**Background**
Presenters at school open days, museums and small stages want a talking robot head that "speaks" recorded tracks. It is a bare animatronic face with its mechanism on show. It stands on a table, worked by one person who also talks to the audience. We expect to sell 20 a year.

**Goals**
- Both eyes look together: 25° to each side, 25° up, 15° down, and across from side to side in 0.2 s.
- Each eye can blink or wink by itself, shutting in 0.15 s.
- The inner ends of the brows travel 15 mm.
- The mouth opens 12 mm in 0.1 s. Each corner moves 15 mm up and down independently, for a smile, a frown or a lopsided grin.
- The presenter has next, previous, repeat and one reaction cue at hand.
- One switch stops all movement while the computer keeps running.

**Constraints**
- Head and stand, plugs fitted: at most 150 mm wide, 170 mm deep and 180 mm tall. Leads may loop outside.
- At most 500 g with everything that belongs to it except wall adapters and loose leads.
- It carries our existing 5 V, 2 A computer: 85 x 56 mm, 3 mm holes on 79 x 50 mm, 4.0 x 1.7 mm power socket, 3.5 mm audio, RJ45, 40-pin header.
- Nominal 5 V from wall adapters; no mains in the product. Sound goes to an outside amplifier.
- With the base held, it takes a 10 N sideways knock at the end of a brow, and 20 N on the header's plug.
- Indoor use, a few ten-minute shows a day.
- Any moving link can be replaced with hand tools.
- Making cost up to €600 each, tooling included.

**Design reasoning**

**What the face has to do**

1. **Eight movements.** The brief needs eye pan, eye tilt, left lids, right lids, brows, jaw and two mouth corners. That makes eight drives. The loads are small; speed and space decide. A 9 g hobby servo gives 0.05 N m steadily, 0.15 N m at stall and 500°/s, and it is cheap. Short indoor shows don't call for seals; whether plastic gears last is to be tested.

2. **Both eyes share their drives.** A pan and a tilt servo for each eye would make ten servos, drawing 10 x 0.7 = 7 A stalled. Eight draw 5.6 A, within a 6 A adapter's rating by only 0.4 A; their stall current is to be measured. So a wire bar ties the eyes in pan, and one swinging bail pushes both in tilt. One servo per eye works both its lids, so winking still costs only two.

**An open skeleton that stays stiff**

3. **Soldered steel frame.** The mechanism must show, so a closed box is out. Printed nylon rails of the same 5 x 5 mm outline, even solid, would be about 80 times softer than 5 x 5 x 0.6 steel tube (E x I: 1.7 x 52 against 210 x 35). Two tube rails, four 4 mm posts and two cross strips are silver-soldered.

4. **A keel and a deck carry the servos.** A 2 mm steel keel on the centre line holds five: tilt, brow, jaw and both corners. A 2 mm aluminium deck holds pan and lids. Every servo is fixed, so no lead crosses a moving joint.

5. **The computer lies on top, sloping back 19.5°.** Upright behind the head, it would hide the mechanism from the rear. Level on top, it would need rear posts about 44 mm high; the slope lowers its rear holes by 79 x sin 19.5° = 26 mm, so 18 mm posts do.

6. **Aluminium base, 130 x 2 mm.** It weighs 69 g. Steel would add 132 g and take the estimated 424 g to 556 g, over the limit. Four 2.4 mm wire legs, laced into a short piece of drain pipe, join base and frame.

**Eyes and lids in 18 mm of shared space**

7. **Balls of 35 mm on 53 mm centres** leave 18 mm between them for the inner lid pivots, the brow arch's mounting and the nose. An aluminium pivot block 11.5 mm wide fits there, with 0.25 mm to the nearest lid ear.

8. **The gimbal sits inside the ball.** A folded yoke sends a tongue in from behind. A nylon cross pans on it round a brass bush, and a ring glued into the ball tilts on the cross's two pins. A ball stud 8 mm below the centre takes the tilt rod.

9. **The lids turn on fixed pins,** so they don't follow the gaze. Their ears clear the ball by 0.6 mm or more. The pins end 0.3 mm from the ball, and its rear rim is chamfered so that it can't hook on them as it pans.

10. **Two dowels place each yoke,** one in a hole and one in a slot that absorbs error in their spacing. Screws only clamp.

**A mouth that bends**

11. **Lips of 1.6 mm nylon line** are clamped at the middle and slide through a ring at each corner. Rigid lips would need joints at the corners; line simply bends.

12. **Jaw and corners share one axis.** The jaw's sleeve turns on the two 2 mm corner cranks, which run in lugs on the frame. With the jaw wide open and both corners up, bending the lower lip takes about 0.4 N at the rings, 17 mm from the axis: under 10 N mm, against 55 available steadily.

| Axis | Steady torque at the joint | No-load speed |
|---|---|---|
| Pan | 43 N mm | 331°/s |
| Tilt | 41 N mm | 490°/s |
| Lids, each side | 28 N mm | 521°/s |
| Brows | 69 N mm | 296°/s |
| Jaw | 55 N mm | 446°/s |
| Corners, each | 34 N mm | 625°/s |

13. **Nine links are 1 mm stainless wire, fully bent on the bench.** Each square end passes a hole and takes an elastic push-on keeper. No end is bent inside the head, and each comes off with small pliers and a screwdriver, as some need their servo's horn taken off. The brows' two rods are 0.8 mm wire, and the two tilt rods end in ball links.

**Power that can't upset the computer**

14. **Two adapters.** Stalling servos would pull down a shared rail. The servos get 5.3 V, 6 A through a 6.3 A fuse and a 10 A switch; the computer has its own 5 V, 2 A. There is no over-voltage clamp, and through a supply socket a stray 12 V adapter could burn the servos or burst the driver's capacitor. So both adapters' leads are soldered and tied inside a small box behind the head, which has no supply socket. Switch, audio socket and four keys sit in or on it too.

15. **Leads.** The driver board hangs under the rails, close to all eight servos. Five servo leads and the keypad's lead are tied to the right posts, and the supply pair to an eye on the keel. The header's 5 V pins are cut off and their ways in the plug stopped, which keys it.

**Making 20 a year**

Even a €2,000 mould would put €100 on each head in the first year, so none of its own pieces is moulded.
- Flat and folded metal: laser-cut, bent, then drilled or reamed where a fit matters.
- Lids, crosses, bail, lip clamps, box: sintered nylon, with working holes reamed or drilled.
- Eyeballs: turned ABS. Outer lid pins, brow pin, bushes, sleeve and hubs: turned.
- Post threads, strip holes and lug bores: machined after soldering, from one datum, so heat distortion doesn't reach them.
- Bought: servos, horns, ball links, driver, switch, audio socket, fasteners.

**Assembly and service**

1. Solder, drill and lacquer the frame.
2. Hang the jaw between the lugs and push in the cranks.
3. Build the keel with muzzle, pivot block and five servos; screw it in from below; fit the jaw and corner links.
4. Add the deck, its servos and the bail.
5. Build each eye on its yoke, slide it in from the side, dowel and screw it.
6. Fit tie bar, pan link, arch and brows.
7. Fit driver, neck, base and computer; tie the leads.
8. Build the supply box, with the adapters' leads threaded in, soldered and tied before its floor goes on; then teach each axis its limits.

To service an eye, take off the computer, the brows and the arch, release the eye's links, screws and dowels, and slide it out as one unit.

**Check against the brief**

- Gaze: met; ±30°, 28° up, 20° down. Crossing 50° takes 0.15 s at no-load speed; loaded time to be tested.
- Blink and wink: each side has its own drive; 41° in 0.08 s unloaded; to be tested.
- Brows: met, 19 mm.
- Mouth: met, 15 mm opening and 19 mm at each corner. Opening takes 0.05 s unloaded; to be tested.
- Cues and stop switch: met. The box stands loose, so a key is pressed with a finger behind it.
- Size: met; 130 wide, 151 deep, 151 tall over the header plug and about 160 with its wires.
- Mass: 424 g estimated; to be weighed.
- Computer, adapters, sound outlet: met. There is no over-voltage clamp, but both adapters' leads are fixed inside the box, so a stray 12 V one finds no socket that leads to the servos. The computer's own socket could still take one if its plug is pulled out; that stays open, as the plug needs a retainer, which isn't in the model yet.
- Knock: the arch sees about 9 MPa. The keel's 5.45 x 2 mm strip in front of the brow servo, taken without the servo's help, sees about 115 MPa in bending (10 N x 41.5 mm on 3.63 mm³); S235 yields at 235 MPa, and the strip's twist is still to be added. Twist and sway alone put about 130 MPa on the legs (7.4 N and 2.5 N each, over half of 36 mm, on 1.36 mm³). Their slant and flattened feet add to that, as does the tipping moment, 10 N x 96 mm at the neck's top. The full sum is to be worked out before release, and legs and lacing are to be tested; S355 yields at 355 MPa. Standing free, the head slides or tips instead.
- Plug push: 15 N on the nearer front tab gives about 50 MPa, which it carries, as 5052-H32 yields at about 195 MPa. The push also loads the legs and lacing, which are to be calculated for it and tested. The sloped push can tip a free head forward, so hold it.
- Show duty: servo life to be tested.
- Link replacement: met for the wire links and brow rods; to be tested for the tilt rods, whose front sockets sit inside the glued eyeballs.
- Cost: not costed, so €600 isn't shown; parts, labour and tooling must be priced and summed first. Shared drives, hobby servos and mould-free processes serve it.
- Open weak spots: limits live only in software, so the axes need end stops; the jaw link's holes leave about 0.7° of play, 0.6 mm at the lip, which the buyer has yet to judge; a jammed mouth corner may slip its crank in the hub, so the crank needs a flat under its set screw.

design.py (build123d, millimetres) builds the pieces and their assembly, and ends with product, the parts list, where each made piece names the folder of its shop programs. Its other words: bodies: what moves as one, the first standing still; joins: how the copies of a body hold; joints: a tree, each at 0 in the pose drawn; loops: pins that close a linkage; cables: drawn only; order: each copy with the way it comes from, and how far; show: about six seconds of the product at work; bends: pressed aside as the other moves; in_place: wound, tied or threaded where it sits; limbs: a latch, tab or flap that bends as part of its piece; yearly: how many are made in a year; spec: the ratings, loads, sizes and flows of such a product; drives: what moves each axis. Part 1 of 4:

FILE: design.py
"""Talking animatronic face: two eyes with lids, brows, jaw and lips on a soldered steel frame, worked by eight micro servos.
x runs across the face toward its own left, y backward, z up; the origin lies under the neck."""
from math import asin, atan2, ceil, cos, degrees, pi, radians, sin, tan

from build123d import *


# ---- stock and screws
THIN, THICK, PLATE = 1, 1.5, 2  # the sheet gauges; all sheet that is tapped is plate
THIN_R, PLATE_R = 0.8, 2  # inside bend radii; thinner aluminium takes one thickness
M2, M2_CLOSE, M2_FREE, M2_SINK, M16, M16_FREE = 2, 2.1, 2.2, 4.6, 1.6, 1.8
M1, M1_FREE, M12_FREE, M12_PILOT, M16_PILOT = 1, 1.1, 1.3, 1, 1.3
DOWEL, DOWEL_L, DOWEL_PRESS, DOWEL_SLIP = 1.5, 6, 1.48, 1.52  # ISO 2338 pins and their reamed holes
DOWEL_SLOT = 1.9  # the second pin of each pair stands in a slot so long, which points at the first and takes up the error in their distance
WIRE, WIRE_R, WIRE_HOLE = 1, 1.5, 1.05  # drawn link wire, its bend radius, the holes that its bent ends turn in
WIRE_GAP, WIRE_TIP = 1.3, 0.3  # a link's run from its lever's face; its end beyond the keeper
KEEPER_D, KEEPER_T, KEEPER_BORE, KEEPER_GAP = 2.4, 1.2, 0.9, 0.15  # elastic, stretched onto each link's end behind the lever
LEAD_D, SUPPLY_D, SIGNAL_D, STRAND_D, POWER_D, CORE_D, AUDIO_D, AUDIO_CORE_D, NETWORK_D = 1, 1.8, 1.1, 0.8, 3.6, 1.3, 2, 0.7, 5
LAY, TIE_W, TIE_T, TIE_HEAD = 0.08, 2.5, 1, (3.5, 4.4, 4.4)  # between wires that lie abreast; cable ties
SPACER, PAN_SPACER = 3, 7  # nylon spacers M2
DRIVER_SPACER = 5  # keeps the driver's solder tails off the keel and the corner servo

# ---- the pose, in degrees
PAN, TILT = 22, 25
UPPER_RIM, LOWER_RIM = 40, -28  # lids' rims above the level
LIDS_SHUT = 41  # the upper lids' way down to the lower ones
PAN_HORN, LID_HORN = 24, 16
BROW_HORN = 27  # below the level

# ---- stand
BASE_D, BASE_T = 130, 2
BASE_HOLE = 25
FLANGE_LIP_D, FLANGE_LIP = 52, 0.5
FLANGE_FLOOR, FLANGE_H, FLANGE_RIM_D = 3, 4, 41
FLANGE_BORE, FLANGE_PILOT, FLANGE_PCD = 22, 1.5, 33
FLANGE_SCREW_ANGLES, FLANGE_EDGE = (0, 120, 240), 0.4
NECK_D, NECK_WALL, NECK_H = 50, 1.8, 22  # DN 50 drain pipe
NECK_Z = BASE_T + FLANGE_LIP
FLANGE_SPIGOT_D, FLANGE_PILOT_D = NECK_D - 2 * NECK_WALL - 0.4, BASE_HOLE - 0.3  # epoxy fills the gap to the raw pipe
LEG_D, LEG_R, LEG_RING = 2.4, 5, 22.6  # wire, bend radius, radius of the feet in the neck
LEG_Z, LEG_FLAT = BASE_T + FLANGE_H, 18.5
LEG_KNEES, LEG_TOP = (30, 55), 64.5
FRONT_LEG_ANGLE, FRONT_LEG_Y, REAR_LEG_ANGLE = -52, -25, 28
LEG_ANGLES = (FRONT_LEG_ANGLE, 180 - FRONT_LEG_ANGLE, REAR_LEG_ANGLE, 180 - REAR_LEG_ANGLE)
LACE_D, LACE_HOLE, LACE_SPAN = 0.5, 0.9, 2.3
LACE_ZS = [9.2 + 5.3 * k for k in range(3)]
LACE_HOLE_ZS = [z + s * LACE_SPAN / 2 for z in LACE_ZS for s in (-1, 1)]

# ---- frame
RAIL, RAIL_WALL, RAIL_X, RAIL_Z = 5, 0.6, 28, 60  # square tube; its middle; its underside
RAIL_Y0, RAIL_Y1 = -31.5, 30
RAIL_OUT = RAIL_X + RAIL / 2
POST, POST_YS = 4, (-13, 24)
POST_X = RAIL_OUT - POST / 2
POST_SPIGOT, POST_SPIGOT_L, POST_SEAT, POST_EDGE = 2.5, 1.5, 2.6, 0.2  # each post stands in a hole of its rail
POST_TIE_Z = 68  # on the right posts, level with the corner link
DECK_Z = 91.5
DECK_TOP = DECK_Z + PLATE
POST_L = DECK_Z - RAIL_Z - RAIL
SIDE_BAR_W, SIDE_BAR_H, SIDE_BAR_GAP = 3, 4, 0.8  # the gap clears the lid servos' screws
SIDE_BAR_Y0, SIDE_BAR_Y1 = POST_YS[0] - POST / 2, POST_YS[1] + POST / 2
STRIP_W, STRIP_YS = 5.5, (-28.2, 0.6)
LUG_NOTCH = 1.5  # lugs and strip are halved into each other
FOOT_X, FOOT_L, FOOT_W = -6, 9, 4.7  # the keel's feet, on either side of the jaw servo's window
DECK_X, DECK_WING_X, DECK_BACK = 34.2, 37.2, 27.5
DECK_GAP = 0.7  # to the keel below it and the tilt servo in it
KEEL_FLOOR, KEEL_BACK, KEEL_TIE_Y, KEEL_TIE_HOLE, KEEL_TIE_WEB = 57.8, 32, 35, 3.2, 2

# ---- micro servo, 9 g
SERVO_L, SERVO_W, SERVO_EARS, SERVO_EAR_T, SERVO_PITCH = 22.8, 12.2, 32.3, 2.5, 27.8
SERVO_UP, SERVO_DOWN, SERVO_AXIS = 6.8, 15.9, 6.1  # case over and under the ears; output from the nearer end
SERVO_BOSS, SERVO_BOSS_H, SERVO_GEAR = 11.6, 4, 5.6
LEAD_Z, LEAD_SLOT = 4 - SERVO_DOWN, 3
SPLINE_D, SPLINE_H, SPLINE_TEETH = 4.8, 3, 21
SERVO_MID = SERVO_AXIS - SERVO_L / 2
SERVO_HOLES = (SERVO_MID - SERVO_PITCH / 2, SERVO_MID + SERVO_PITCH / 2)
WINDOW_L, WINDOW_W = SERVO_L + LEAD_D + 0.3, SERVO_W + 0.5  # the case passes with its lead laid against its end
SPLINE_TOP = SERVO_UP + SERVO_BOSS_H + SPLINE_H
HORN_T, HORN_HUB, HORN_HOLE, HORN_TOP = 1.5, 7.2, 1.1, SPLINE_TOP + 1.2
HORN_MID = HORN_TOP - HORN_T / 2
LONG_HOLES, SHORT_HOLES = (8.6, 11.2, 13.7, 16.2), (8, 11.2)

# ---- eyes
EYE_X, EYE_Y, EYE_Z, EYE_D = 26.5, -64, 106, 35
EYE_RIM, EYE_BORE, EYE_SEAT, EYE_LEAD_IN = 5.5, 29, 4, 1  # rim behind the centre; bore; its shoulder before the centre; its chamfer
EYE_RIM_D = 32  # a 45 degree chamfer down to this diameter leads the rim in between the lid pins
EYE_HOLLOW = ((12.5, 8.5), (8, 13))  # radius and depth of the hollow beyond the seat
INSERT_W, INSERT_BORE, INSERT_GAP = 6, 24, 7
CROSS_L, CROSS_D, CROSS_HUB, CROSS_H = 23, 5, 6.4, 5.7
CROSS_PIN, CROSS_PIN_L, CROSS_PIN_IN = 1.5, 6, 3.5
CROSS_PIN_HOLE, INSERT_PIN_HOLE = 1.45, 1.6  # the pin's grooved half is pressed into one, its plain half runs in the other; the eyeball shuts it in
TAIL_W, TAIL_Z, TAIL_TIE, TAIL_LINK = 4, 5.7, 22, 17.5
TIE_BAR_RUN, TIE_BAR_DROP = 5, 4  # its middle dips under the pan horn; opening or closing the dip sets the eyes parallel
BUSH_D, BUSH_HOLE, BUSH_BORE = 2.95, 3, 2.1
PAN_BUSH_L = CROSS_H + 0.3
STUD_R, STUD_D, STUD_SEAT, STUD_L = 8, 3, 3.1, 3.2  # ball links: arm, ball, ball to seat, thread
SOCKET_D, SOCKET_T, SOCKET_L, SOCKET_SHANK = 4.8, 1.8, 9, 3
TILT_ROD_L = 38
YOKE_X, YOKE_H, YOKE_FRONT, YOKE_KNEE, YOKE_ANGLE = 21.3, 8, 3, 9.5, 30  # from the eye's centre
YOKE_BACK, YOKE_LEG_X, YOKE_LEG_W, YOKE_HEEL = 25, 7.75, 5.5, 46
YOKE_HOLES, YOKE_DOWELS = (34, 40), (30.6, 43.4)
TONGUE_W = 6
LID_X, LID_R, LID_WALL = 19.6, 21.3, 1.1  # half width and radius of the shells
UPPER_SPAN, LOWER_SPAN = 92, 78
LID_BEAD, LID_BEAD_SPAN, LID_BEAD_FROM = 0.35, 5, 7  # the thickened rim: height, degrees, distance from the axis
LID_PIN, LID_HOLE, LID_EAR_D, LID_PIN_HEAD, LID_PIN_HEAD_T = 1.2, 1.3, 5, 2.3, 0.4
LOWER_EAR, UPPER_EAR = (18.1, 19.4), (19.6, 20.5)
LID_LEVER_X, LID_LEVER_T, LID_LEVER_TIP = 19.9, 1.2, 3.4
UPPER_LEVER, UPPER_LEVER_ANGLE, LOWER_LEVER, LOWER_LEVER_ANGLE = 9.5, 135, 10, -110
PIN_SCREW_Z, LID_PIN_HOLE, PIN_CHAMFER = 2, 1.25, 0.15
PIN_GAP, INNER_PIN_L = 0.3, 7  # each lid pin ends so far from the ball; the inner ones stand on the floors of their holes
INNER_PIN_X = EYE_X - EYE_D / 2 - PIN_GAP - INNER_PIN_L

# ---- arch, brows and nose
ARCH_Y, ARCH_X, ARCH_Z, ARCH_R, ARCH_INNER_R = -66, 25.5, 104, 32, 23.3  # its back; the outer arcs' centres
ARCH_END_X, ARCH_END_Z, STEM_W, STEM_Z = 52.3, 118, 11, 99.5
ARCH_SCREW_Z, NOSE_SCREW_Z, ARCH_DOWEL_X, ARCH_DOWEL_Z = 121, 117.2, 3.5, 108.2
BLOCK_W, BLOCK_D, BLOCK_T, BLOCK_Z0, BLOCK_Z1 = 11.5, 13, 4, 100, 123  # pivot block
BLOCK_RIB, BLOCK_RIB_TOP, BLOCK_SCREW_Y, BLOCK_SCREW_ZS = 4, 113, -57, (103, 109.5)
BROW_X, BROW_Z, BROW_L, BROW_R, BROW_W, BROW_GAP = 49.5, 120.8, 43, 27.8, 5, 2.3
BROW_Y = ARCH_Y - PLATE - BROW_GAP - THICK / 2
BROW_HOLE, BROW_BUSH_D = 1.3, 4.5  # the rod's finished Z-bend threads through the hole
BROW_SPARE, BROW_SPARE_HOLE = (-4.2, 3.1), 0.8  # the small hole beside the pivot
BROW_WIRE, BROW_WIRE_R, BROW_WIRE_GAP, BROW_WIRE_TAIL = 0.8, 1.2, 1, 2.5
BROW_PIN_Y, BROW_PIN_Z, BROW_PIN_D, BROW_PIN_EDGE = -65.2, 66.6, 4, 0.3
SHOULDER_D, SHOULDER_L, SHOULDER_HEAD, SHOULDER_THREAD = 2, 3, 1.5, 3  # the shoulder screw on which both rods' eyes ride
BROW_EYE_R, BROW_EYE_WRAP, BROW_ROD_X, BROW_ROD_KNEE = 1.5, 285, 0.7, 24
NOSE_TOP_W, NOSE_W, NOSE_FOOT_W, NOSE_W_Z, NOSE_KNEE_Z = 4.2, 12, 8.6, 74, 108
NOSE_FOOT_Y, NOSE_FOOT_L = -81.5, 15.5
NOSE_Y = ARCH_Y - PLATE - SPACER - THIN / 2
NOSE_HOLE, NOSE_HOLE_X, NOSE_HOLE_ZS = 1.2, 3.3, (75.7, 78.4)
TAB_W, TAB_Z, TAB_SCREW_Z, TAB_SCREW_X = 8.7, 130.3, 132.6, 2.2

# ---- mouth
JAW_W, JAW_FRONT, JAW_TOP, JAW_FLANGE = 15, -83.2, 61.5, 5.1
FACE_POST_Y, FACE_POST_TOP, FACE_POST_SLOT = -49, 82, 74
JAW_BACK_TOP, JAW_SCREW_X, JAW_SCREW_Z = 72, 4.5, 65.5
HINGE_Y, HINGE_Z, JAW_L, JAW_SLOPE = -34.5, 60.5, 48.4, 8
SLEEVE_D, SLEEVE_L, SLEEVE_NECK, SLEEVE_BORE, SPIGOT_D = 6, 25, 3.6, 2.05, 4
SLEEVE_WAIST, SPIGOT_SEAT = JAW_W + 0.1, SPIGOT_D - 0.08  # gaps for the solder
LEVER_L, JAW_LEVER_L, LEVER_D, LEVER_TIP = 9, 12.5, 6.2, 3.2
HUB_X, HUB_L = 12.7, 5.8
LUG_X = HUB_X + HUB_L + 0.2
CRANK_D, CRANK_X, CRANK_ARM, CRANK_ANGLE, CRANK_R, CRANK_END = 2, 45, 15.7, 17, 2.5, 1.4
RING_WIRE, RING_R, RING_HOLE, RING_SWIVEL = 0.6, 3, 1, 28
LIP_D, LIP_KINK, LIP_KINK_R = 1.6, 12, 8
UPPER_LIP, LOWER_LIP = (51, 53, 17), (48.5, 58, 31)  # radius, angle, free end
UPPER_LIP_SLOPE, LOWER_LIP_SLOPE = -7, 4.5
CLAMP_W, CLAMP_D, CLAMP_H = 14.6, 5.6, 4
CLAMP_RIB, CLAMP_BITE, CLAMP_SCREW_L = 0.8, 0.25, 3.5
CLAMP_SCREW_X, CLAMP_FRONT_SCREW, CLAMP_TOP_SCREW = 5.6, 2.8, 4.1
JAW_SPARE_Y = 11.5  # a second pair of small holes in the lower jaw

# ---- where the servos sit
KEEL_X = PLATE / 2
BROW_SERVO_Y, BROW_SERVO_Z = -41.2, 86
PAN_SERVO_Y, PAN_SERVO_Z = -28.5, DECK_TOP + PAN_SPACER
TILT_SERVO_Y = -15.8
LID_SERVO_X, LID_SERVO_Y = 23.2, -3.1
JAW_SERVO_Y, JAW_SERVO_Z = -19.1, 68.1
CORNER_SERVO_YS, CORNER_SERVO_Z = (9.6, 22.3), 79.8
BAIL_T, BAIL_R, BAIL_BAR = 2, 14.6, 2
BAIL_TAB_X, BAIL_TAB_W = -17.6, 6
BAIL_FLOAT = 0.5  # each way on its bush: the horn alone places the bail
BAIL_BUSH_L = BAIL_T + 2 * BAIL_FLOAT

# ---- electrics
PC_W, PC_L, PC_T, PC_HOLE_X, PC_HOLE_L = 56, 85, 1.5, 25, 79  # Orange Pi PC outline and holes
PC_Y, PC_Z, PC_SLOPE, PC_SPACER = -59.7, 141.2, 19.5, 2  # top face between the front holes
PC_POWER, PC_AUDIO, PC_NETWORK = (29, 11, 3.4), (30, 58, 2.8), (0, 84, 7)  # mouths of its sockets
PC_HEADER_X, PC_HEADER_Y, PIN_PITCH = -24, 5.5, 2.54
PIN, PIN_H, PIN_GRIP, HEADER_BASE = 0.64, 8.5, 0.62, 2.5  # pin headers: square pin, its height, the contact that grips it, the strip
HEADER_PLUG_L, HEADER_PLUG_PINS, SERVO_PLUG_L = 9, 22, 12
# Header and bus plug are keyed: the pins named CUT are snipped off, and their ways in the plug are stopped
HEADER_CUT = (2, 4, 21)  # both 5 V pins and a spare
HEADER_BUS, HEADER_KEYPAD = (6, 5, 3, 1), (17, 15, 16, 18, 19, 20)  # return, SCL, SDA, 3.3 V; 3.3 V, four keys, return
BUS_WAYS, BUS_CUT, BUS_PINS = 6, (2, 6), (1, 3, 4, 5)  # the driver's return, OE, SCL, SDA, 3.3 V, V+
BOARD_POST, BOARD_POST_SHIFT = 5, 0.6
DRIVER_L, DRIVER_W, DRIVER_T, DRIVER_HOLE_Y, DRIVER_Y = 62, 25.4, 1.6, 9.5, 1.5  # PCA9685 module, holes 56 x 19
DRIVER_HEADER_Y, DRIVER_BUS_X = -8.5, -28
HEADER_TAIL = 3  # of a 2.54 pin header, from its strip through the board
BOX_X, BOX_Y, BOX_W, BOX_D, BOX_H, BOX_WALL = 1, 145, 26, 36, 26, 2
BOX_BOSS, BOX_PILOT, BOX_INLET = 5.5, 1.7, 5
BOX_FOOT_D, BOX_FOOT_H, BOX_FOOT_PITCH = 8, 2, (17, 27)
BOX_EYE_X, BOX_EYE_T, BOX_EYE_W, BOX_EYE_HOLE = 1, 2.5, 6, 3  # holds the keypad's lead
SWITCH_AT = (-4.2, -0.7)  # the kill switch, a rocker switch 21 x 15 in the box's top
ROCKER_SWITCH_L = 21  # rim length, in front of the panel
ROCKER_SWITCH_W = 15  # rim width
ROCKER_SWITCH_RIM = 2  # rim thickness
ROCKER_SWITCH_CUT_L = 19.2  # cut-out length
ROCKER_SWITCH_CUT_W = 13  # cut-out width
ROCKER_SWITCH_PANEL_MIN = 0.8  # thinnest panel
ROCKER_SWITCH_PANEL_MAX = 2.5  # thickest panel
ROCKER_SWITCH_DEPTH = 12.5  # body depth behind the panel's front, without the tabs
ROCKER_SWITCH_TILT = 10  # tilt of the rocker to either side
ROCKER_SWITCH_TAB_W = 4.8  # width of the push-on tabs
ROCKER_SWITCH_TAB_L = 7.5  # length of the tabs
ROCKER_SWITCH_TABS = [[0, 0], [7, 0]]  # tabs' places, x and y
SWITCH_TAB_T = 0.8
FUSE_D, FUSE_L, FUSE_LEAD = 2.4, 7, 0.6
TRAY_LIP, TRAY_HOLE, TRAY_SINK = 7, 2.4, 4.4
KEYPAD_W, KEYPAD_H, KEYPAD_T, KEYPAD_Y, KEYPAD_Z = 26, 36, 1.6, 130, 20
KEYPAD_CORNER, KEYPAD_LEAD, KEYPAD_PITCH, KEYPAD_WIRE_HOLE = 1, (0, 14.5), 3.6, 0.6
KEY_Y, KEY_PITCH = -5.5, 7.6  # four keys in a diamond
KEY_W, KEY_BODY, KEY_H, KEY_BUTTON, KEY_LEGS = 6, 3.5, 5, 3.5, (6.5, 4.5)
KEYPAD_HOLES = ((9.5, 2), (9.5, -13.5))

X, Y, Z = Vector(1, 0, 0), Vector(0, 1, 0), Vector(0, 0, 1)
SIDES = (1, -1)
UP = (Align.CENTER, Align.CENTER, Align.MIN)
DOWN = (Align.CENTER, Align.CENTER, Align.MAX)


# ================================================================ helpers
def place(origin, z=Z, x=None):
    return Plane(origin, x_dir=x, z_dir=z).location


def point(where, *p):
    return (where * Pos(*p)).position


def way(where, *d):
    return point(where, *d) - where.position


def polar(r, angle):
    return r * cos(radians(angle)), r * sin(radians(angle))


def folded(points, t, r):
    """Section of sheet t thick, bent with inside radius r along a middle line."""
    p = [Vector(*q) for q in points]
    runs = [(b - a).normalized() for a, b in zip(p, p[1:])]
    normals = [Z.cross(d) for d in runs]
    mitres = [normals[0], *((a + b) / (1 + a.dot(b)) for a, b in zip(normals, normals[1:])), normals[-1]]
    left = [a.cross(b).Z > 0 for a, b in zip(runs, runs[1:])]
    with BuildSketch() as section:
        with BuildLine():
            for side in SIDES:
                FilletPolyline([q + m * side * t / 2 for q, m in zip(p, mitres)], radius=[r if turn == (side > 0) else r + t for turn in left])
            for k in (0, -1):
                Line(p[k] + mitres[k] * t / 2, p[k] - mitres[k] * t / 2)
        make_face()
    return section.sketch.face()


def bent_path(points, r):
    with BuildLine() as path:
        FilletPolyline(points, radius=r)
    return path.wire()


def wire_part(path, d):
    with BuildPart() as wire:
        with BuildSketch(Plane(path @ 0, z_dir=path % 0)):
            Circle(d / 2)
        sweep(path=path)
    return wire.part


def link_path(start, end, knees=()):
    """A wire link about its first hole; each end is bent square, passes its lever and takes a keeper. start, end: the hole's middle, the side on which the wire runs, the lever's thickness."""
    tips = [at - side * (t / 2 + KEEPER_GAP + KEEPER_T + WIRE_TIP) for at, side, t in (start, end)]
    return bent_path([p - start[0] for p in (tips[0], link_corner(*start), *knees, link_corner(*end), tips[1])], WIRE_R)


def link_corner(at, side, t):
    return at + side * (t / 2 + WIRE_GAP)


def turned(*profile):
    """A body of revolution about z from (radius, z) points."""
    with BuildPart() as body:
        with BuildSketch(Plane.XZ):
            Polygon(*profile, align=None)
        revolve(axis=Axis.Z)
    return body.part


def blocks(*spans):
    """Boxes given by x0, x1, y0, y1, z0, z1."""
    return [Pos(x0, y0, z0) * Solid.make_box(x1 - x0, y1 - y0, z1 - z0) for x0, x1, y0, y1, z0, z1 in spans]


# ================================================================ places
EYES = [Vector(s * EYE_X, EYE_Y, EYE_Z) for s in SIDES]
CROSSES = [Pos(c) * Rot(0, 0, PAN) for c in EYES]
BALLS = [c * Rot(-TILT, 0, 0) for c in CROSSES]

SERVOS = {
    "pan": place((SERVO_MID, PAN_SERVO_Y, PAN_SERVO_Z), Z, -X),
    "tilt": place((KEEL_X, TILT_SERVO_Y, EYE_Z), X, Z),
    "left lid": place((LID_SERVO_X, LID_SERVO_Y, DECK_TOP), Z, X),
    "right lid": place((-LID_SERVO_X, LID_SERVO_Y, DECK_TOP), Z, -X),
    "brow": place((-KEEL_X - SERVO_EAR_T, BROW_SERVO_Y, BROW_SERVO_Z), X, -Z),
    "jaw": place((KEEL_X, JAW_SERVO_Y, JAW_SERVO_Z), X, -Y),
    "left corner": place((KEEL_X + SPACER, CORNER_SERVO_YS[0], CORNER_SERVO_Z), X, Z),
    "right corner": place((-KEEL_X - SPACER, CORNER_SERVO_YS[1], CORNER_SERVO_Z), -X, Z),
}
HORN_ANGLES = {"pan": 90 - PAN_HORN, "tilt": -TILT, "left lid": LID_HORN, "right lid": -LID_HORN, "brow": BROW_HORN - 90, "jaw": -90, "left corner": 180, "right corner": 180}
HORNS = {name: SERVOS[name] * Rot(0, 0, angle) for name, angle in HORN_ANGLES.items()}
LONG_HORNS = ("pan", "brow")
SHORT_HORNS = tuple(name for name in SERVOS if name not in LONG_HORNS)


def ear_holes(name, z=0):
    return [SERVOS[name] * Pos(x, 0, z) for x in SERVO_HOLES]


def horn_hole(name, r, side):
    return point(HORNS[name], r, 0, HORN_MID), way(HORNS[name], 0, 0, side), HORN_T


BAIL = Pos(0, TILT_SERVO_Y, EYE_Z) * Rot(-TILT, 0, 0)
BAIL_HORN_X, BAIL_PIVOT_X = KEEL_X + HORN_TOP, BAIL_TAB_X - BAIL_FLOAT
EYE_STUDS = [b * Pos(0, 0, -STUD_R) for b in BALLS]
BAIL_STUDS = [BAIL * place((s * EYE_X, 0, -STUD_R), X * s) for s in SIDES]


def socket_place(stud, other):
    along = (other.position - stud.position).normalized()
    axis = Z if abs(way(stud, 0, 0, 1).Z) > 0.5 else X
    return place(stud.position, axis - along * axis.dot(along), along)


HINGE = Vector(0, HINGE_Y, HINGE_Z)
JAW = Pos(HINGE) * Rot(JAW_SLOPE, 0, 0)
JAW_FLOOR = -SLEEVE_NECK / 2  # top of the lower jaw's plate, from its axis
JAW_LEVER_X, CRANK_LEVER_X = SLEEVE_L / 2 - THIN / 2, HUB_X + HUB_L - THIN / 2
CRANK_WAY = Vector(0, *polar(1, 180 + CRANK_ANGLE))
CRANKS = [place(HINGE, (X * s).cross(CRANK_WAY), X * s) for s in SIDES]
RINGS = [c * Pos(CRANK_X, CRANK_ARM, 0) * Rot(0, 0, RING_SWIVEL) * Pos(RING_R, 0, 0) * Rot(90, 0, 0) for c in CRANKS]
CLAMPS = [place((0, JAW_FRONT + THIN, JAW_TOP - THIN), -Z, -X), JAW * Pos(0, THIN - JAW_L, JAW_FLOOR)]
LIPS = [Pos(point(c, 0, LIP_D / 2, LIP_D / 2)) * Rot(slope, 0, 0) for c, slope in zip(CLAMPS, (UPPER_LIP_SLOPE, LOWER_LIP_SLOPE))]

BROW_ARM_X = SERVOS["brow"].position.X + HORN_TOP - HORN_T - THICK  # its inner face
BROW_PIN = Vector(0, BROW_PIN_Y, BROW_PIN_Z)
BROW_PIVOTS = [Vector(s * BROW_X, BROW_Y, BROW_Z) for s in SIDES]
BROW_TIPS = [Vector(s * (BROW_X - BROW_L), BROW_Y, BROW_Z) for s in SIDES]
BROW_EYES = [BROW_PIN + X * s * BROW_ROD_X for s in SIDES]
BROW_ROD_DROP = Vector(BROW_TIPS[0].X - BROW_ROD_X, 0, BROW_Z - BROW_PIN_Z).length

PC = Pos(0, PC_Y, PC_Z) * Rot(-PC_SLOPE, 0, 0)
PC_HOLES = [(s * PC_HOLE_X, y) for y in (0, PC_HOLE_L) for s in SIDES]
PC_SEAT = -PC_T - PC_SPACER
BOARD_POST_TOP = point(PC, PC_HOLE_X, PC_HOLE_L, PC_SEAT)
BOARD_POST_Y = BOARD_POST_TOP.Y - BOARD_POST_SHIFT
DRIVER = place((0, DRIVER_Y, RAIL_Z - DRIVER_SPACER - DRIVER_T), -Z, X)  # parts downward
DRIVER_HOLES = [(s * RAIL_X, DRIVER_Y + k * DRIVER_HOLE_Y) for s in SIDES for k in SIDES]
CHANNEL_XS = [(k - 7.5 + k // 4 - 1.5) * PIN_PITCH for k in range(16)]
BOX = Pos(BOX_X, BOX_Y, BOX_FOOT_H + THICK)
BOX_SCREWS = [(s * (BOX_W - BOX_BOSS) / 2, y) for s, y in zip(SIDES, (1, -6))]
KEYS = [Pos(0, KEY_Y, 0) * Pos(*polar(KEY_PITCH, 90 * n)) for n in (1, 2, 3, 4)]
KEYPAD = place((BOX_X + BOX_W / 2 + SPACER, KEYPAD_Y, KEYPAD_Z), X, Y)
KEYPAD_PADS = [(KEYPAD_LEAD[0] + (k - (len(HEADER_KEYPAD) - 1) / 2) * KEYPAD_PITCH, KEYPAD_LEAD[1]) for k in range(len(HEADER_KEYPAD))]


def lid_lever_hole(side, r, angle):
    forward, up = polar(r, angle)
    return Vector(side * (EYE_X + LID_LEVER_X + LID_LEVER_T / 2), EYE_Y - forward, EYE_Z + up), X * side, LID_LEVER_T


def lever_hole(x, side, length=LEVER_L):
    return HINGE + Vector(x, 0, length), X * side, THIN


def lid_link(side, upper):
    """From under the horn out round the yoke to a lid's lever."""
    horn = horn_hole("left lid" if side > 0 else "right lid", SHORT_HOLES[upper], -1)
    lever = lid_lever_hole(side, *((UPPER_LEVER, UPPER_LEVER_ANGLE) if upper else (LOWER_LEVER, LOWER_LEVER_ANGLE)))
    return horn, lever, [link_corner(*horn) + Vector(side, -5, 0), link_corner(*lever) + Y * (6 if upper else 19)]


def tie_bar():
    left, right = [(point(c, 0, TAIL_TIE, TAIL_Z + THICK / 2), Z, THICK) for c in CROSSES]
    dip = [Vector(TIE_BAR_RUN, 0, 0), Vector(2 * TIE_BAR_RUN, 0, -TIE_BAR_DROP)]
    return left, right, [*[link_corner(*left) + Vector(-p.X, 0, p.Z) for p in dip], *[link_corner(*right) + p for p in dip[::-1]]]


TAIL_PAD_TOP = PAN_SERVO_Z + HORN_TOP - EYE_Z
LINKS = {
    "Tie bar": tie_bar(),
    "Pan link": (horn_hole("pan", LONG_HOLES[-1], 1), (point(CROSSES[0], 0, TAIL_LINK, (TAIL_Z + TAIL_PAD_TOP) / 2), Z, TAIL_PAD_TOP - TAIL_Z)),
    "Left upper lid link": lid_link(1, True),
    "Left lower lid link": lid_link(1, False),
    "Right upper lid link": lid_link(-1, True),
    "Right lower lid link": lid_link(-1, False),
    "Jaw link": (horn_hole("jaw", SHORT_HOLES[1], -1), lever_hole(JAW_LEVER_X, 1, JAW_LEVER_L)),
    "Left corner link": (horn_hole("left corner", SHORT_HOLES[1], 1), lever_hole(CRANK_LEVER_X, 1)),
    "Right corner link": (horn_hole("right corner", SHORT_HOLES[1], 1), lever_hole(-CRANK_LEVER_X, -1)),
}
KEEPERS = [place(at - side * (t / 2 + KEEPER_GAP), -side) for link in LINKS.values() for at, side, t in link[:2]]


# ================================================================ stand
def make_base():
    with BuildPart() as base:
        Cylinder(BASE_D / 2, BASE_T, align=UP)
        Hole(BASE_HOLE / 2)
        with Locations(*[place(polar(FLANGE_PCD / 2, a), -Z) for a in FLANGE_SCREW_ANGLES]):
            CounterSinkHole(M2_FREE / 2, M2_SINK / 2, counter_sink_angle=90)
    return base.part


def make_neck_flange():
    spigot, pilot, edge = FLANGE_SPIGOT_D / 2, FLANGE_PILOT_D / 2, FLANGE_EDGE
    with BuildPart() as flange:
        with BuildSketch(Plane.XZ):
            Polygon((FLANGE_BORE / 2, -FLANGE_PILOT), (pilot - edge, -FLANGE_PILOT), (pilot, edge - FLANGE_PILOT), (pilot, 0), (FLANGE_LIP_D / 2, 0), (FLANGE_LIP_D / 2, FLANGE_LIP), (spigot, FLANGE_LIP),
                    (spigot, FLANGE_H - edge), (spigot - edge, FLANGE_H), (FLANGE_RIM_D / 2, FLANGE_H), (FLANGE_RIM_D / 2 - FLANGE_H + FLANGE_FLOOR, FLANGE_FLOOR), (FLANGE_BORE / 2, FLANGE_FLOOR), align=None)
        revolve(axis=Axis.Z)
        with Locations(*[polar(FLANGE_PCD / 2, a) for a in FLANGE_SCREW_ANGLES]):
            Hole(M2 / 2)
    return flange.part


def make_neck():
    with BuildPart() as neck:
        Cylinder(NECK_D / 2, NECK_H, align=UP)
        Hole(NECK_D / 2 - NECK_WALL)
        with Locations(*[Rot(0, 0, a) * place((NECK_D / 2 - NECK_WALL / 2, 0, z - NECK_Z), X) for a in LEG_ANGLES for z in LACE_HOLE_ZS]):
            Cylinder(LACE_HOLE / 2, 2 * NECK_WALL, mode=Mode.SUBTRACT)
    return neck.part


def leg_place(angle):
    return Rot(0, 0, angle) * Pos(LEG_RING, 0, LEG_Z)


def leg_path(angle, top_y, start=0):
    """From the foot in the neck, x outward, up to the side of the rail."""
    x = (RAIL_OUT + LEG_D / 2) * (1 if cos(radians(angle)) > 0 else -1)
    top = [point(leg_place(angle).inverse(), x, top_y, z) for z in (LEG_KNEES[1], LEG_TOP)]
    return bent_path([(0, 0, start), (0, 0, LEG_KNEES[0] - LEG_Z), *top], LEG_R)


LEGS = {"left": (LEG_ANGLES[0], FRONT_LEG_Y), "right": (LEG_ANGLES[1], FRONT_LEG_Y), "rear": (REAR_LEG_ANGLE, (RAIL_OUT + LEG_D / 2) * tan(radians(REAR_LEG_ANGLE)))}


def make_leg(which):
    round_again = LEG_FLAT + 1.2 * LEG_D
    with BuildPart() as leg:
        with BuildSketch() as flat:
            Rectangle(0.4 * LEG_D, 1.96 * LEG_D)
        extrude(amount=LEG_FLAT)
        with BuildSketch(Plane.XY.offset(LEG_FLAT)):
            add(flat.sketch)
        with BuildSketch(Plane.XY.offset(round_again)):
            Circle(LEG_D / 2)
        loft()
        with BuildSketch(Plane.XY.offset(round_again)):
            Circle(LEG_D / 2)
        sweep(path=leg_path(*LEGS[which], round_again))
        with Locations(*[place((0, 0, z - LEG_Z), X) for z in LACE_HOLE_ZS]):
            Cylinder(LACE_HOLE / 2, LEG_D, mode=Mode.SUBTRACT)
    return leg.part


def make_lacing():
    """One turn of binding wire; its twisted ends are left off."""
    inside, outside = LEG_RING - 0.2 * LEG_D - LACE_D / 2, NECK_D / 2 + LACE_D / 2
    with BuildSketch(Plane.XZ) as loop:
        with Locations(((inside + outside) / 2, 0)):
            RectangleRounded(outside - inside, LACE_SPAN, 0.4)
    return wire_part(loop.sketch.face().outer_wire(), LACE_D)


# ================================================================ frame
# The frame is silver-soldered in one heat on a flat jig. Only then are the posts' threads, the strips' holes and the lugs' bores drilled, all from one datum.
def make_rail():
    """The left one; turned over, it is the right one."""
    with BuildPart() as rail:
        with BuildSketch(Plane.XZ.offset(-RAIL_Y0)):
            RectangleRounded(RAIL, RAIL, RAIL_WALL)
            Rectangle(RAIL - 2 * RAIL_WALL, RAIL - 2 * RAIL_WALL, mode=Mode.SUBTRACT)
        extrude(amount=RAIL_Y0 - RAIL_Y1)
        with Locations(*[(0, y) for _, y in DRIVER_HOLES[:2]]):
            Hole(M16_FREE / 2)
        with Locations(*[(POST_X - RAIL_X, y) for y in POST_YS]):
            Hole(POST_SEAT / 2)
    return rail.part


def make_post():
    with BuildPart() as post:
        Box(POST, POST, POST_L, align=UP)
        Cylinder(POST_SPIGOT / 2, POST_SPIGOT_L, align=DOWN)
        chamfer(post.edges().group_by(Axis.Z)[0], POST_EDGE)
        with Locations((0, 0, POST_L)):
            Hole(M2 / 2, 5)
    return post.part


def make_side_bar():
    with BuildPart() as bar:
        Box(SIDE_BAR_W, SIDE_BAR_Y1 - SIDE_BAR_Y0, SIDE_BAR_H)
    return bar.part


def make_cross_strip():
    with BuildPart() as strip:
        Box(2 * RAIL_X - RAIL, STRIP_W, THICK, align=UP)
        with Locations(*[(s * (LUG_X + THICK / 2), -STRIP_W / 2) for s in SIDES]):
            Box(THICK + 0.1, LUG_NOTCH, THICK, align=(Align.CENTER, Align.MIN, Align.MIN), mode=Mode.SUBTRACT)
        with Locations((FOOT_X, 0)):
            Hole(M2_CLOSE / 2)
    return strip.part


def make_hinge_lug():
    """About the jaw's axis; its fork slips into a notch of the front cross strip."""
    strip = STRIP_YS[0] - HINGE_Y
    with BuildPart() as lug:
        with BuildSketch(Plane.YZ):
            Circle(SLEEVE_D / 2)
            Rectangle(strip + STRIP_W / 2, SLEEVE_D, align=(Align.MIN, Align.CENTER))
            with Locations((strip + LUG_NOTCH, RAIL_Z + THICK / 2 - HINGE_Z)):
                Rectangle(STRIP_W, THICK + 0.2, mode=Mode.SUBTRACT)
            Circle(SLEEVE_BORE / 2, mode=Mode.SUBTRACT)
        extrude(amount=THICK / 2, both=True)
    return lug.part


KEEL_SERVOS = ("tilt", "brow", "jaw", "left corner", "right corner")
KEEL_HOLES = [(h.position.Y, h.position.Z) for name in KEEL_SERVOS for h in ear_holes(name)]
FOOT_Z = RAIL_Z + THICK
TOWER_BACK = -5.7


def make_keel():
    """The upright plate on the centre line that carries five servos and the face."""
    root, top, nose = FOOT_Z + PLATE + PLATE_R, DECK_Z - DECK_GAP, ARCH_Y + BLOCK_T  # the pivot block seats on its nose
    eye = KEEL_TIE_HOLE / 2 + KEEL_TIE_WEB
    (f0, f1), (r0, r1) = [(y - FOOT_W / 2, y + FOOT_W / 2) for y in STRIP_YS]
    brow_back, tilt_front = BROW_SERVO_Y + WINDOW_W / 2, TILT_SERVO_Y - WINDOW_W / 2
    post_back, front = FACE_POST_Y + THICK, ARCH_Y + BLOCK_D
    with BuildPart() as keel:
        with BuildSketch(Plane.YZ):
            Polygon((post_back, root + 1), (f0, root + 1), (f0, root), (r1, root), (r1, root + 1), (r1 + 2, root + 1), (r1 + 2, KEEL_FLOOR), (KEEL_TIE_Y, KEEL_FLOOR),
                    (KEEL_TIE_Y, KEEL_FLOOR + 2 * eye), (KEEL_BACK, KEEL_FLOOR + 2 * eye), (KEEL_BACK, top), (TOWER_BACK, top), (TOWER_BACK, 112.5), (TOWER_BACK - 4.5, 117), (tilt_front + 2, 117), (tilt_front, 115),
                    (tilt_front, 83), (brow_back, 83), (brow_back, 104), (brow_back - 3, 108), (front + 2, 108), (front, BLOCK_RIB_TOP),
                    (nose, BLOCK_RIB_TOP), (nose, BLOCK_Z0), (front, BLOCK_Z0 - 6), (front, FACE_POST_SLOT), (post_back, FACE_POST_SLOT), align=None)
            with Locations((KEEL_TIE_Y, KEEL_FLOOR + eye)):
                Circle(eye)
                Circle(KEEL_TIE_HOLE / 2, mode=Mode.SUBTRACT)  # for the supply pair's tie
            for name in KEEL_SERVOS:
                middle = point(SERVOS[name], SERVO_MID, 0, 0)
                with Locations((middle.Y, middle.Z)):
                    Rectangle(WINDOW_W, WINDOW_L, rotation=90 * (name == "jaw"), mode=Mode.SUBTRACT)
            with Locations(*KEEL_HOLES):
                Circle(M2 / 2, mode=Mode.SUBTRACT)
            with Locations(*[(BLOCK_SCREW_Y, z) for z in BLOCK_SCREW_ZS]):
                Circle(M2_FREE / 2, mode=Mode.SUBTRACT)
        extrude(amount=KEEL_X, both=True)
        foot = folded([(0, root + 1), (0, FOOT_Z + PLATE / 2), (-FOOT_L, FOOT_Z + PLATE / 2)], PLATE, PLATE_R)
        for y in STRIP_YS:
            extrude(Plane.XZ.offset(-y) * foot, FOOT_W / 2, both=True)
            with Locations((FOOT_X, y, FOOT_Z + PLATE)):
                Hole(M2 / 2, PLATE)
    return keel.part


def make_face_post():
    with BuildPart() as post:
        with BuildSketch(Plane.XZ):
            Rectangle(JAW_W, FACE_POST_TOP - JAW_TOP, align=(Align.CENTER, Align.MIN))
            with Locations((0, FACE_POST_SLOT - JAW_TOP)):
                Rectangle(PLATE + 0.2, FACE_POST_TOP, align=(Align.CENTER, Align.MIN), mode=Mode.SUBTRACT)  # takes the keel
            with Locations(*[(s * JAW_SCREW_X, JAW_SCREW_Z - JAW_TOP) for s in SIDES]):
                Circle(M16_FREE / 2, mode=Mode.SUBTRACT)
        extrude(amount=-THICK)
    return post.part


DECK_SERVOS = ("pan", "left lid", "right lid")
YOKE_SCREWS, YOKE_PINS = [[(s * (EYE_X + YOKE_LEG_X), EYE_Y + y) for s in SIDES for y in ys] for ys in (YOKE_HOLES, YOKE_DOWELS)]
DECK_THREADS = [(h.position.X, h.position.Y) for name in DECK_SERVOS for h in ear_holes(name)] + YOKE_SCREWS
DECK_SCREWS = [(s * POST_X, y) for s in SIDES for y in POST_YS]


def make_deck():
    front, wing_front, wing_back = BROW_SERVO_Y + WINDOW_W / 2, EYE_Y + YOKE_BACK + PLATE, EYE_Y + YOKE_HEEL
    half = [(21, front), (24, wing_front), (DECK_WING_X, wing_front), (DECK_WING_X, wing_back), (DECK_X, wing_back + 3), (DECK_X, DECK_BACK)]
    tab_x, tab_top = BAIL_TAB_X + PLATE / 2, EYE_Z - DECK_Z
    with BuildPart() as deck:
        with BuildSketch():
            Polygon(*half, *[(-x, y) for x, y in half[::-1]], align=None)
            fillet(vertices().group_by(Axis.Y)[-1], 1.5)
            for name in DECK_SERVOS:
                middle = point(SERVOS[name], SERVO_MID, 0, 0)
                with Locations((middle.X, middle.Y)):
                    Rectangle(WINDOW_L, WINDOW_W, mode=Mode.SUBTRACT)
            with Locations((1.5, TILT_SERVO_Y)):
                Rectangle(45, SERVO_W + 2 * DECK_GAP, mode=Mode.SUBTRACT)  # the tilt servo passes here, and slides out of the keel in it
            with Locations((0, TOWER_BACK + DECK_GAP)):
                Rectangle(PLATE + 0.2, 6, align=(Align.CENTER, Align.MAX), mode=Mode.SUBTRACT)  # centres the keel
            with Locations((0, 15.5)):
                RectangleRounded(38, 16, 2, mode=Mode.SUBTRACT)  # for the leads
            with Locations(*DECK_THREADS):
                Circle(M2 / 2, mode=Mode.SUBTRACT)
            with Locations(*YOKE_PINS):
                Circle(DOWEL_PRESS / 2, mode=Mode.SUBTRACT)
        extrude(amount=PLATE)
        with Locations(*[(s * PC_HOLE_X, BOARD_POST_Y) for s in SIDES]):
            Hole(M2_FREE / 2)
        with Locations(*[(x, y, PLATE) for x, y in DECK_SCREWS]):
            CounterSinkHole(M2_FREE / 2, M2_SINK / 2, counter_sink_angle=90)
        extrude(Plane.XZ.offset(-TILT_SERVO_Y) * folded([(-23, PLATE / 2), (tab_x, PLATE / 2), (tab_x, tab_top)], PLATE, PLATE_R), BAIL_TAB_W / 2, both=True)  # bears the bail
        with Locations(place((tab_x, TILT_SERVO_Y, tab_top), X)):
            Cylinder(BAIL_TAB_W / 2, PLATE)
            Cylinder(M2 / 2, PLATE, mode=Mode.SUBTRACT)
    return deck.part


BOARD_POST_SEAT = Pos(0, BOARD_POST_SHIFT, BOARD_POST_TOP.Z - DECK_TOP) * Rot(-PC_SLOPE, 0, 0)


def make_board_post():
    with BuildPart() as post:
        Box(BOARD_POST, BOARD_POST, BOARD_POST_SEAT.position.Z + BOARD_POST, align=UP)
        split(bisect_by=Plane(BOARD_POST_SEAT), keep=Keep.BOTTOM)
        with Locations(BOARD_POST_SEAT, place((0, 0, 0), -Z)):
            Hole(M2 / 2, 4.5)
    return post.part


# ================================================================ eyes
def make_eyeball():
    """Looks along +z."""
    r, rim, bore, ((r1, z1), (r2, z2)) = EYE_D / 2, EYE_RIM_D / 2, EYE_BORE / 2, EYE_HOLLOW
    with BuildPart() as ball:
        Sphere(r)
        split(bisect_by=Plane.XY.offset(-EYE_RIM), keep=Keep.TOP)
        with BuildSketch(Plane.XZ):
            Polygon((0, -EYE_RIM), (bore + EYE_LEAD_IN, -EYE_RIM), (bore, EYE_LEAD_IN - EYE_RIM), (bore, EYE_SEAT), (r1, EYE_SEAT), (r1, z1), (r2, z2), (0, z2), align=None)
            Polygon((rim, -EYE_RIM), (r, -EYE_RIM), (r, r - rim - EYE_RIM), align=None)
        revolve(axis=Axis.Z, mode=Mode.SUBTRACT)
    return ball.part


def make_eye_insert():
    """The ring in the eyeball that swings on the cross; open at the top for the pivot screw."""
    floor = -STUD_R - STUD_SEAT
    with BuildPart() as insert:
        with BuildSketch(Plane.XZ.offset(EYE_SEAT)):
            Circle(EYE_BORE / 2 - 0.1)
        extrude(amount=-INSERT_W)
        with BuildSketch(Plane.XZ.offset(EYE_SEAT)):
            Circle(INSERT_BORE / 2)
            with Locations((0, floor)):
                Rectangle(INSERT_BORE, 2, align=(Align.CENTER, Align.MAX), mode=Mode.SUBTRACT)  # the ball stud's seat
            Rectangle(INSERT_GAP, EYE_BORE, align=(Align.CENTER, Align.MIN))
        extrude(amount=-INSERT_W, mode=Mode.SUBTRACT)
        with Locations(place((0, 0, 0), X)):
            Hole(INSERT_PIN_HOLE / 2)
        with Locations((0, 0, floor)):
            Hole(M16_PILOT / 2, 4)
    return insert.part


def make_eye_cross():
    """Pans on the yoke's tongue and carries the tilt pins; its tail takes the tie bar and the pan link."""
    top = TAIL_Z + THICK
    with BuildPart() as cross:
        Cylinder(CROSS_HUB / 2, CROSS_H)
        Cylinder(CROSS_D / 2, CROSS_L, rotation=(0, 90, 0))
        with BuildSketch(Plane.YZ):
            Polygon((2.4, -1), (12, TAIL_Z), (TAIL_TIE, TAIL_Z), (TAIL_TIE, top), (TAIL_LINK + 2, top), (TAIL_LINK + 2, TAIL_PAD_TOP), (10, TAIL_PAD_TOP), (2.4, CROSS_H / 2), align=None)
        extrude(amount=TAIL_W / 2, both=True)
        with Locations((0, TAIL_TIE, TAIL_Z)):
            Cylinder(TAIL_W / 2, THICK, align=UP)
        Hole(BUSH_HOLE / 2)
        with Locations((0, TAIL_TIE), (0, TAIL_LINK)):
            Hole(WIRE_HOLE / 2)
        with Locations(*[place((s * CROSS_L / 2, 0, 0), X * s) for s in SIDES]):
            Hole(CROSS_PIN_HOLE / 2, CROSS_PIN_IN + 0.5)
    return cross.part


def make_bush(length):
    return turned((BUSH_BORE / 2, 0), (BUSH_D / 2, 0), (BUSH_D / 2, length), (BUSH_BORE / 2, length))


def make_pan_bush():
    return make_bush(PAN_BUSH_L)


def make_bail_bush():
    return make_bush(BAIL_BUSH_L)


def make_left_yoke():
    """About the eye's centre: the lids' outer pivot block, bent in behind the eye, with a tongue into the ball and a foot dowelled to the deck."""
    side, back = YOKE_X + PLATE / 2, YOKE_BACK + PLATE / 2
    corner = side - (back - YOKE_KNEE) * tan(radians(YOKE_ANGLE))
    tongue, sole = -(CROSS_H + PLATE) / 2, DECK_TOP - EYE_Z + PLATE / 2
    with BuildPart() as yoke:
        extrude(folded([(side, -YOKE_FRONT), (side, YOKE_KNEE), (corner, back), (-TONGUE_W / 2, back)], PLATE, PLATE_R), YOKE_H / 2, both=True)
        with Locations((YOKE_LEG_X - YOKE_LEG_W / 2, back, -0.5)):
            Box(YOKE_H + 1, 2 * PLATE, YOKE_H, align=(Align.MAX, Align.CENTER, Align.MAX), mode=Mode.SUBTRACT)  # relief for the tongue's bend
        extrude(Plane.YZ * folded([(back, 0), (back, tongue), (0, tongue)], PLATE, PLATE_R), TONGUE_W / 2, both=True)
        extrude(Plane.YZ.offset(YOKE_LEG_X) * folded([(back, 0), (back, sole), (YOKE_HEEL, sole)], PLATE, PLATE_R), YOKE_LEG_W / 2, both=True)
        with Locations((0, 0, tongue)):
            Cylinder(TONGUE_W / 2, PLATE)
            Hole(M2 / 2)
        for d, ys in ((M2_FREE, YOKE_HOLES), (DOWEL_SLIP, YOKE_DOWELS[:1])):
            with Locations(*[(YOKE_LEG_X, y) for y in ys]):
                Hole(d / 2)
        with BuildSketch(Plane.XY.offset(sole)):
            with Locations((YOKE_LEG_X, YOKE_DOWELS[1])):
                SlotOverall(DOWEL_SLOT, DOWEL_SLIP, rotation=90)
        extrude(amount=PLATE / 2, both=True, mode=Mode.SUBTRACT)
        with Locations(place((side, 0, 0), X, Y)):
            Cylinder(LID_PIN_HOLE / 2, PLATE, mode=Mode.SUBTRACT)
            with Locations((0, PIN_SCREW_Z), (0, -PIN_SCREW_Z)):
                Cylinder(M16 / 2, PLATE, mode=Mode.SUBTRACT)
    return yoke.part


def make_right_yoke():
    return mirror(make_left_yoke(), Plane.YZ)


def meridian(angle):
    """The half plane through the lids' axis that points so far above straight ahead."""
    forward, up = polar(1, angle)
    return Plane((0, 0, 0), x_dir=X, z_dir=X.cross(Vector(0, -forward, up)))

def make_lid(rim, span, ear, lever, lever_angle, hub):
    """A left lid about the eye's centre. Its shell runs from the rim back through span; ear: where its two ears lie along the axis."""
    start, free = max(rim, rim + span), LID_EAR_D / 2 + 0.3
    with BuildPart() as lid:
        with BuildSketch(meridian(start)):
            Ellipse(LID_X, LID_R)
            Ellipse(LID_X - LID_WALL, LID_R - LID_WALL, mode=Mode.SUBTRACT)
            with Locations((0, free)):
                Rectangle(3 * LID_R, 2 * LID_R, align=(Align.CENTER, Align.MAX), mode=Mode.SUBTRACT)
            for s in SIDES:
                Polygon(*[(s * x, y) for x, y in ((ear[0], 1), (ear[1], 1), (ear[1], free + 0.5), (LID_X - 1.2, 6.5), (LID_X - 1.6, 5), (min(ear[0], LID_X - 1), free), (ear[0], free))][::s], align=None)
        revolve(axis=Axis.X, revolution_arc=abs(span))
        with BuildSketch(meridian(rim + LID_BEAD_SPAN * (span > 0))):
            Ellipse(LID_X + LID_BEAD, LID_R + LID_BEAD)
            Ellipse(LID_X - LID_WALL / 2, LID_R - LID_WALL / 2, mode=Mode.SUBTRACT)
            with Locations((0, LID_BEAD_FROM)):
                Rectangle(3 * LID_R, 2 * LID_R, align=(Align.CENTER, Align.MAX), mode=Mode.SUBTRACT)
        revolve(axis=Axis.X, revolution_arc=LID_BEAD_SPAN)
        for x0, x1 in ((-ear[1], -ear[0]), (ear[0], hub)):
            with Locations(place((x0, 0, 0), X)):
                Cylinder(LID_EAR_D / 2, x1 - x0, align=UP)
        lever_plane = Plane((LID_LEVER_X, 0, 0), x_dir=meridian(lever_angle).y_dir, z_dir=X)
        root = free if ear[1] < LID_LEVER_X else 1
        with BuildSketch(lever_plane):
            Polygon((root, -2), (lever, -LID_LEVER_TIP / 2), (lever, LID_LEVER_TIP / 2), (root, 2), align=None)
            with Locations((lever, 0)):
                Circle(LID_LEVER_TIP / 2)
                Circle(WIRE_HOLE / 2, mode=Mode.SUBTRACT)
        extrude(amount=LID_LEVER_T)
        with BuildSketch(lever_plane):
            with Locations((free, 0)):
                Rectangle(3, 3.4, align=(Align.MIN, Align.CENTER))  # ties the lever to the shell
        extrude(amount=LID_X - 1.2 - LID_LEVER_X)
        with Locations(place((0, 0, 0), X)):
            Hole(LID_HOLE / 2)
    return lid.part


def make_left_upper_lid():
    return make_lid(UPPER_RIM, UPPER_SPAN, UPPER_EAR, UPPER_LEVER, UPPER_LEVER_ANGLE, LID_LEVER_X + LID_LEVER_T)


def make_left_lower_lid():
    return make_lid(LOWER_RIM, -LOWER_SPAN, LOWER_EAR, LOWER_LEVER, LOWER_LEVER_ANGLE, LOWER_EAR[1])


def make_right_upper_lid():
    return mirror(make_left_upper_lid(), Plane.YZ)


def make_right_lower_lid():
    return mirror(make_left_lower_lid(), Plane.YZ)


OUTER_PIN_L = YOKE_X + PLATE - EYE_D / 2 - PIN_GAP


def make_outer_lid_pin():
    r = LID_PIN / 2
    return turned((0, -OUTER_PIN_L), (r - PIN_CHAMFER, -OUTER_PIN_L), (r, PIN_CHAMFER - OUTER_PIN_L), (r, 0), (LID_PIN_HEAD / 2, 0), (LID_PIN_HEAD / 2, LID_PIN_HEAD_T), (0, LID_PIN_HEAD_T))


def make_inner_lid_pin():
    return make_pin(LID_PIN, INNER_PIN_L)


ARCH_DOWELS = [(s * ARCH_DOWEL_X, ARCH_DOWEL_Z) for s in SIDES]


def make_pivot_block():
    """Behind the arch's stem, at eye height: holds the inner lid pins, the arch and the nose."""
    with BuildPart() as block:
        with Locations((0, 0, BLOCK_Z0 - EYE_Z)):
            Box(BLOCK_W, BLOCK_T, BLOCK_Z1 - BLOCK_Z0, align=(Align.CENTER, Align.MIN, Align.MIN))
            with Locations((KEEL_X, 0, 0)):
                Box(BLOCK_RIB, BLOCK_D, BLOCK_RIB_TOP - BLOCK_Z0, align=Align.MIN)
        with Locations(*[place((s * BLOCK_W / 2, EYE_Y - ARCH_Y, 0), X * s) for s in SIDES]):
            Hole(LID_PIN_HOLE / 2, BLOCK_W / 2 - INNER_PIN_X)
        with Locations(*[place((x, 0, z - EYE_Z), -Y) for x, z in ARCH_DOWELS]):
            Hole(DOWEL_PRESS / 2, BLOCK_T + 1)
        with Locations(*[place((0, BLOCK_SCREW_Y - ARCH_Y, z - EYE_Z), X) for z in BLOCK_SCREW_ZS]):
            Hole(M2 / 2)
        with Locations(*[place((0, 0, z - EYE_Z), Y) for z in (NOSE_SCREW_Z, ARCH_SCREW_Z)]):
            Hole(M16 / 2)
    return block.part


def make_tilt_bail():
    """Swings on the tilt servo's axis and pushes both eyes' rods."""
    with BuildPart() as bail:
        for s, x in zip(SIDES, (BAIL_HORN_X, BAIL_PIVOT_X - BAIL_T)):
            with BuildSketch(Plane.YZ.offset(x)):
                Polygon((-2, -STUD_R), (2, -STUD_R), (3.5, 0), (1.7, BAIL_R + BAIL_BAR / 2), (-1.7, BAIL_R + BAIL_BAR / 2), (-3.5, 0), align=None)
                Circle((M2_FREE if s > 0 else BUSH_HOLE) / 2, mode=Mode.SUBTRACT)
                if s > 0:
                    with Locations((0, SHORT_HOLES[1])):
                        Circle(M1_FREE / 2, mode=Mode.SUBTRACT)
            extrude(amount=BAIL_T)
            with Locations(place((s * (EYE_X - STUD_SEAT), 0, -STUD_R), X * s)):
                Cylinder(2, EYE_X - STUD_SEAT - (x if s > 0 else -x - BAIL_T), align=DOWN)
                Hole(M16_PILOT / 2, STUD_L + 1)
        with Locations((BAIL_PIVOT_X, 0, BAIL_R)):
            Box(BAIL_HORN_X - BAIL_PIVOT_X, 3.4, BAIL_BAR, align=(Align.MIN, Align.CENTER, Align.CENTER))
    return bail.part


def make_link(name):
    return wire_part(link_path(*LINKS[name]), WIRE)


# ================================================================ arch, brows, nose
ARCH_THREADS = {M2: [(s * BROW_X, BROW_Z) for s in SIDES], M16: [(s * PC_HOLE_X + k * TAB_SCREW_X, TAB_SCREW_Z) for s in SIDES for k in SIDES]}


def make_arch():
    """The fixed double arch with its stem, about the middle of its back at eye height."""
    with BuildPart() as arch:
        with BuildSketch(Plane.XZ.shift_origin((0, 0, -EYE_Z))) as outline:
            with Locations(*[(s * ARCH_X, ARCH_Z) for s in SIDES]):
                Circle(ARCH_R)
            Polygon((STEM_W / 2, STEM_Z), (STEM_W / 2, ARCH_END_Z - 4), (EYE_X, ARCH_END_Z), (ARCH_END_X, ARCH_END_Z), (ARCH_END_X, 150),
                    (-ARCH_END_X, 150), (-ARCH_END_X, ARCH_END_Z), (-EYE_X, ARCH_END_Z), (-STEM_W / 2, ARCH_END_Z - 4), (-STEM_W / 2, STEM_Z), align=None, mode=Mode.INTERSECT)
            with Locations(*[(s * EYE_X, EYE_Z) for s in SIDES]):
                Circle(ARCH_INNER_R, mode=Mode.SUBTRACT)
            with Locations((0, STEM_Z)):
                Rectangle(STEM_W, ARCH_END_Z - STEM_Z, align=(Align.CENTER, Align.MIN))
            fillet(outline.vertices().filter_by(lambda v: abs(v.X) < 0.1 or abs(v.X) > ARCH_END_X - 0.1), 1.5)
            for d, holes in (*ARCH_THREADS.items(), (M16_FREE, [(0, NOSE_SCREW_Z), (0, ARCH_SCREW_Z)]), (DOWEL_SLIP, ARCH_DOWELS[:1])):
                with Locations(*holes):
                    Circle(d / 2, mode=Mode.SUBTRACT)
            with Locations(ARCH_DOWELS[1]):
                SlotOverall(DOWEL_SLOT, DOWEL_SLIP, mode=Mode.SUBTRACT)
        extrude(amount=PLATE)
    return arch.part


def make_brow():
    """About its pivot; the inner end lies toward -x."""
    with BuildPart() as brow:
        with BuildSketch(Plane.XZ):
            with BuildLine(mode=Mode.PRIVATE) as line:
                RadiusArc((-BROW_L, 0), (0, 0), BROW_R)
            SlotArc(line.edge(), BROW_W)
            Circle(BUSH_HOLE / 2, mode=Mode.SUBTRACT)
            with Locations((-BROW_L, 0)):
                Circle(BROW_HOLE / 2, mode=Mode.SUBTRACT)
            with Locations(BROW_SPARE):
                Circle(BROW_SPARE_HOLE / 2, mode=Mode.SUBTRACT)
        extrude(amount=THICK / 2, both=True)
    return brow.part


BROW_BUSH_L = BROW_GAP + THICK + 0.2


def make_brow_bush():
    bore = BUSH_BORE / 2
    return turned((bore, 0), (BROW_BUSH_D / 2, 0), (BROW_BUSH_D / 2, BROW_GAP), (BUSH_D / 2, BROW_GAP), (BUSH_D / 2, BROW_BUSH_L), (bore, BROW_BUSH_L))


def brow_rod_path():
    """In the xy plane, x backward: a Z-bend through the brow at the origin, and an eye round the shoulder screw."""
    leg = THICK / 2 + BROW_WIRE_GAP
    knee, eye = Vector(leg, -BROW_ROD_KNEE), Vector(BROW_PIN_Y - BROW_Y, -BROW_ROD_DROP)
    down = (eye - knee).normalized().rotate(Axis.Z, degrees(asin(BROW_EYE_R / (eye - knee).length)))
    touch = knee + down * (eye - knee).dot(down)
    with BuildLine() as path:
        FilletPolyline([(-leg, BROW_WIRE_TAIL), (-leg, 0), (leg, 0), knee, touch], radius=BROW_WIRE_R)
        JernArc(touch, down, BROW_EYE_R, -BROW_EYE_WRAP)
    return path.wire()


def make_brow_rod():
    return wire_part(brow_rod_path(), BROW_WIRE)
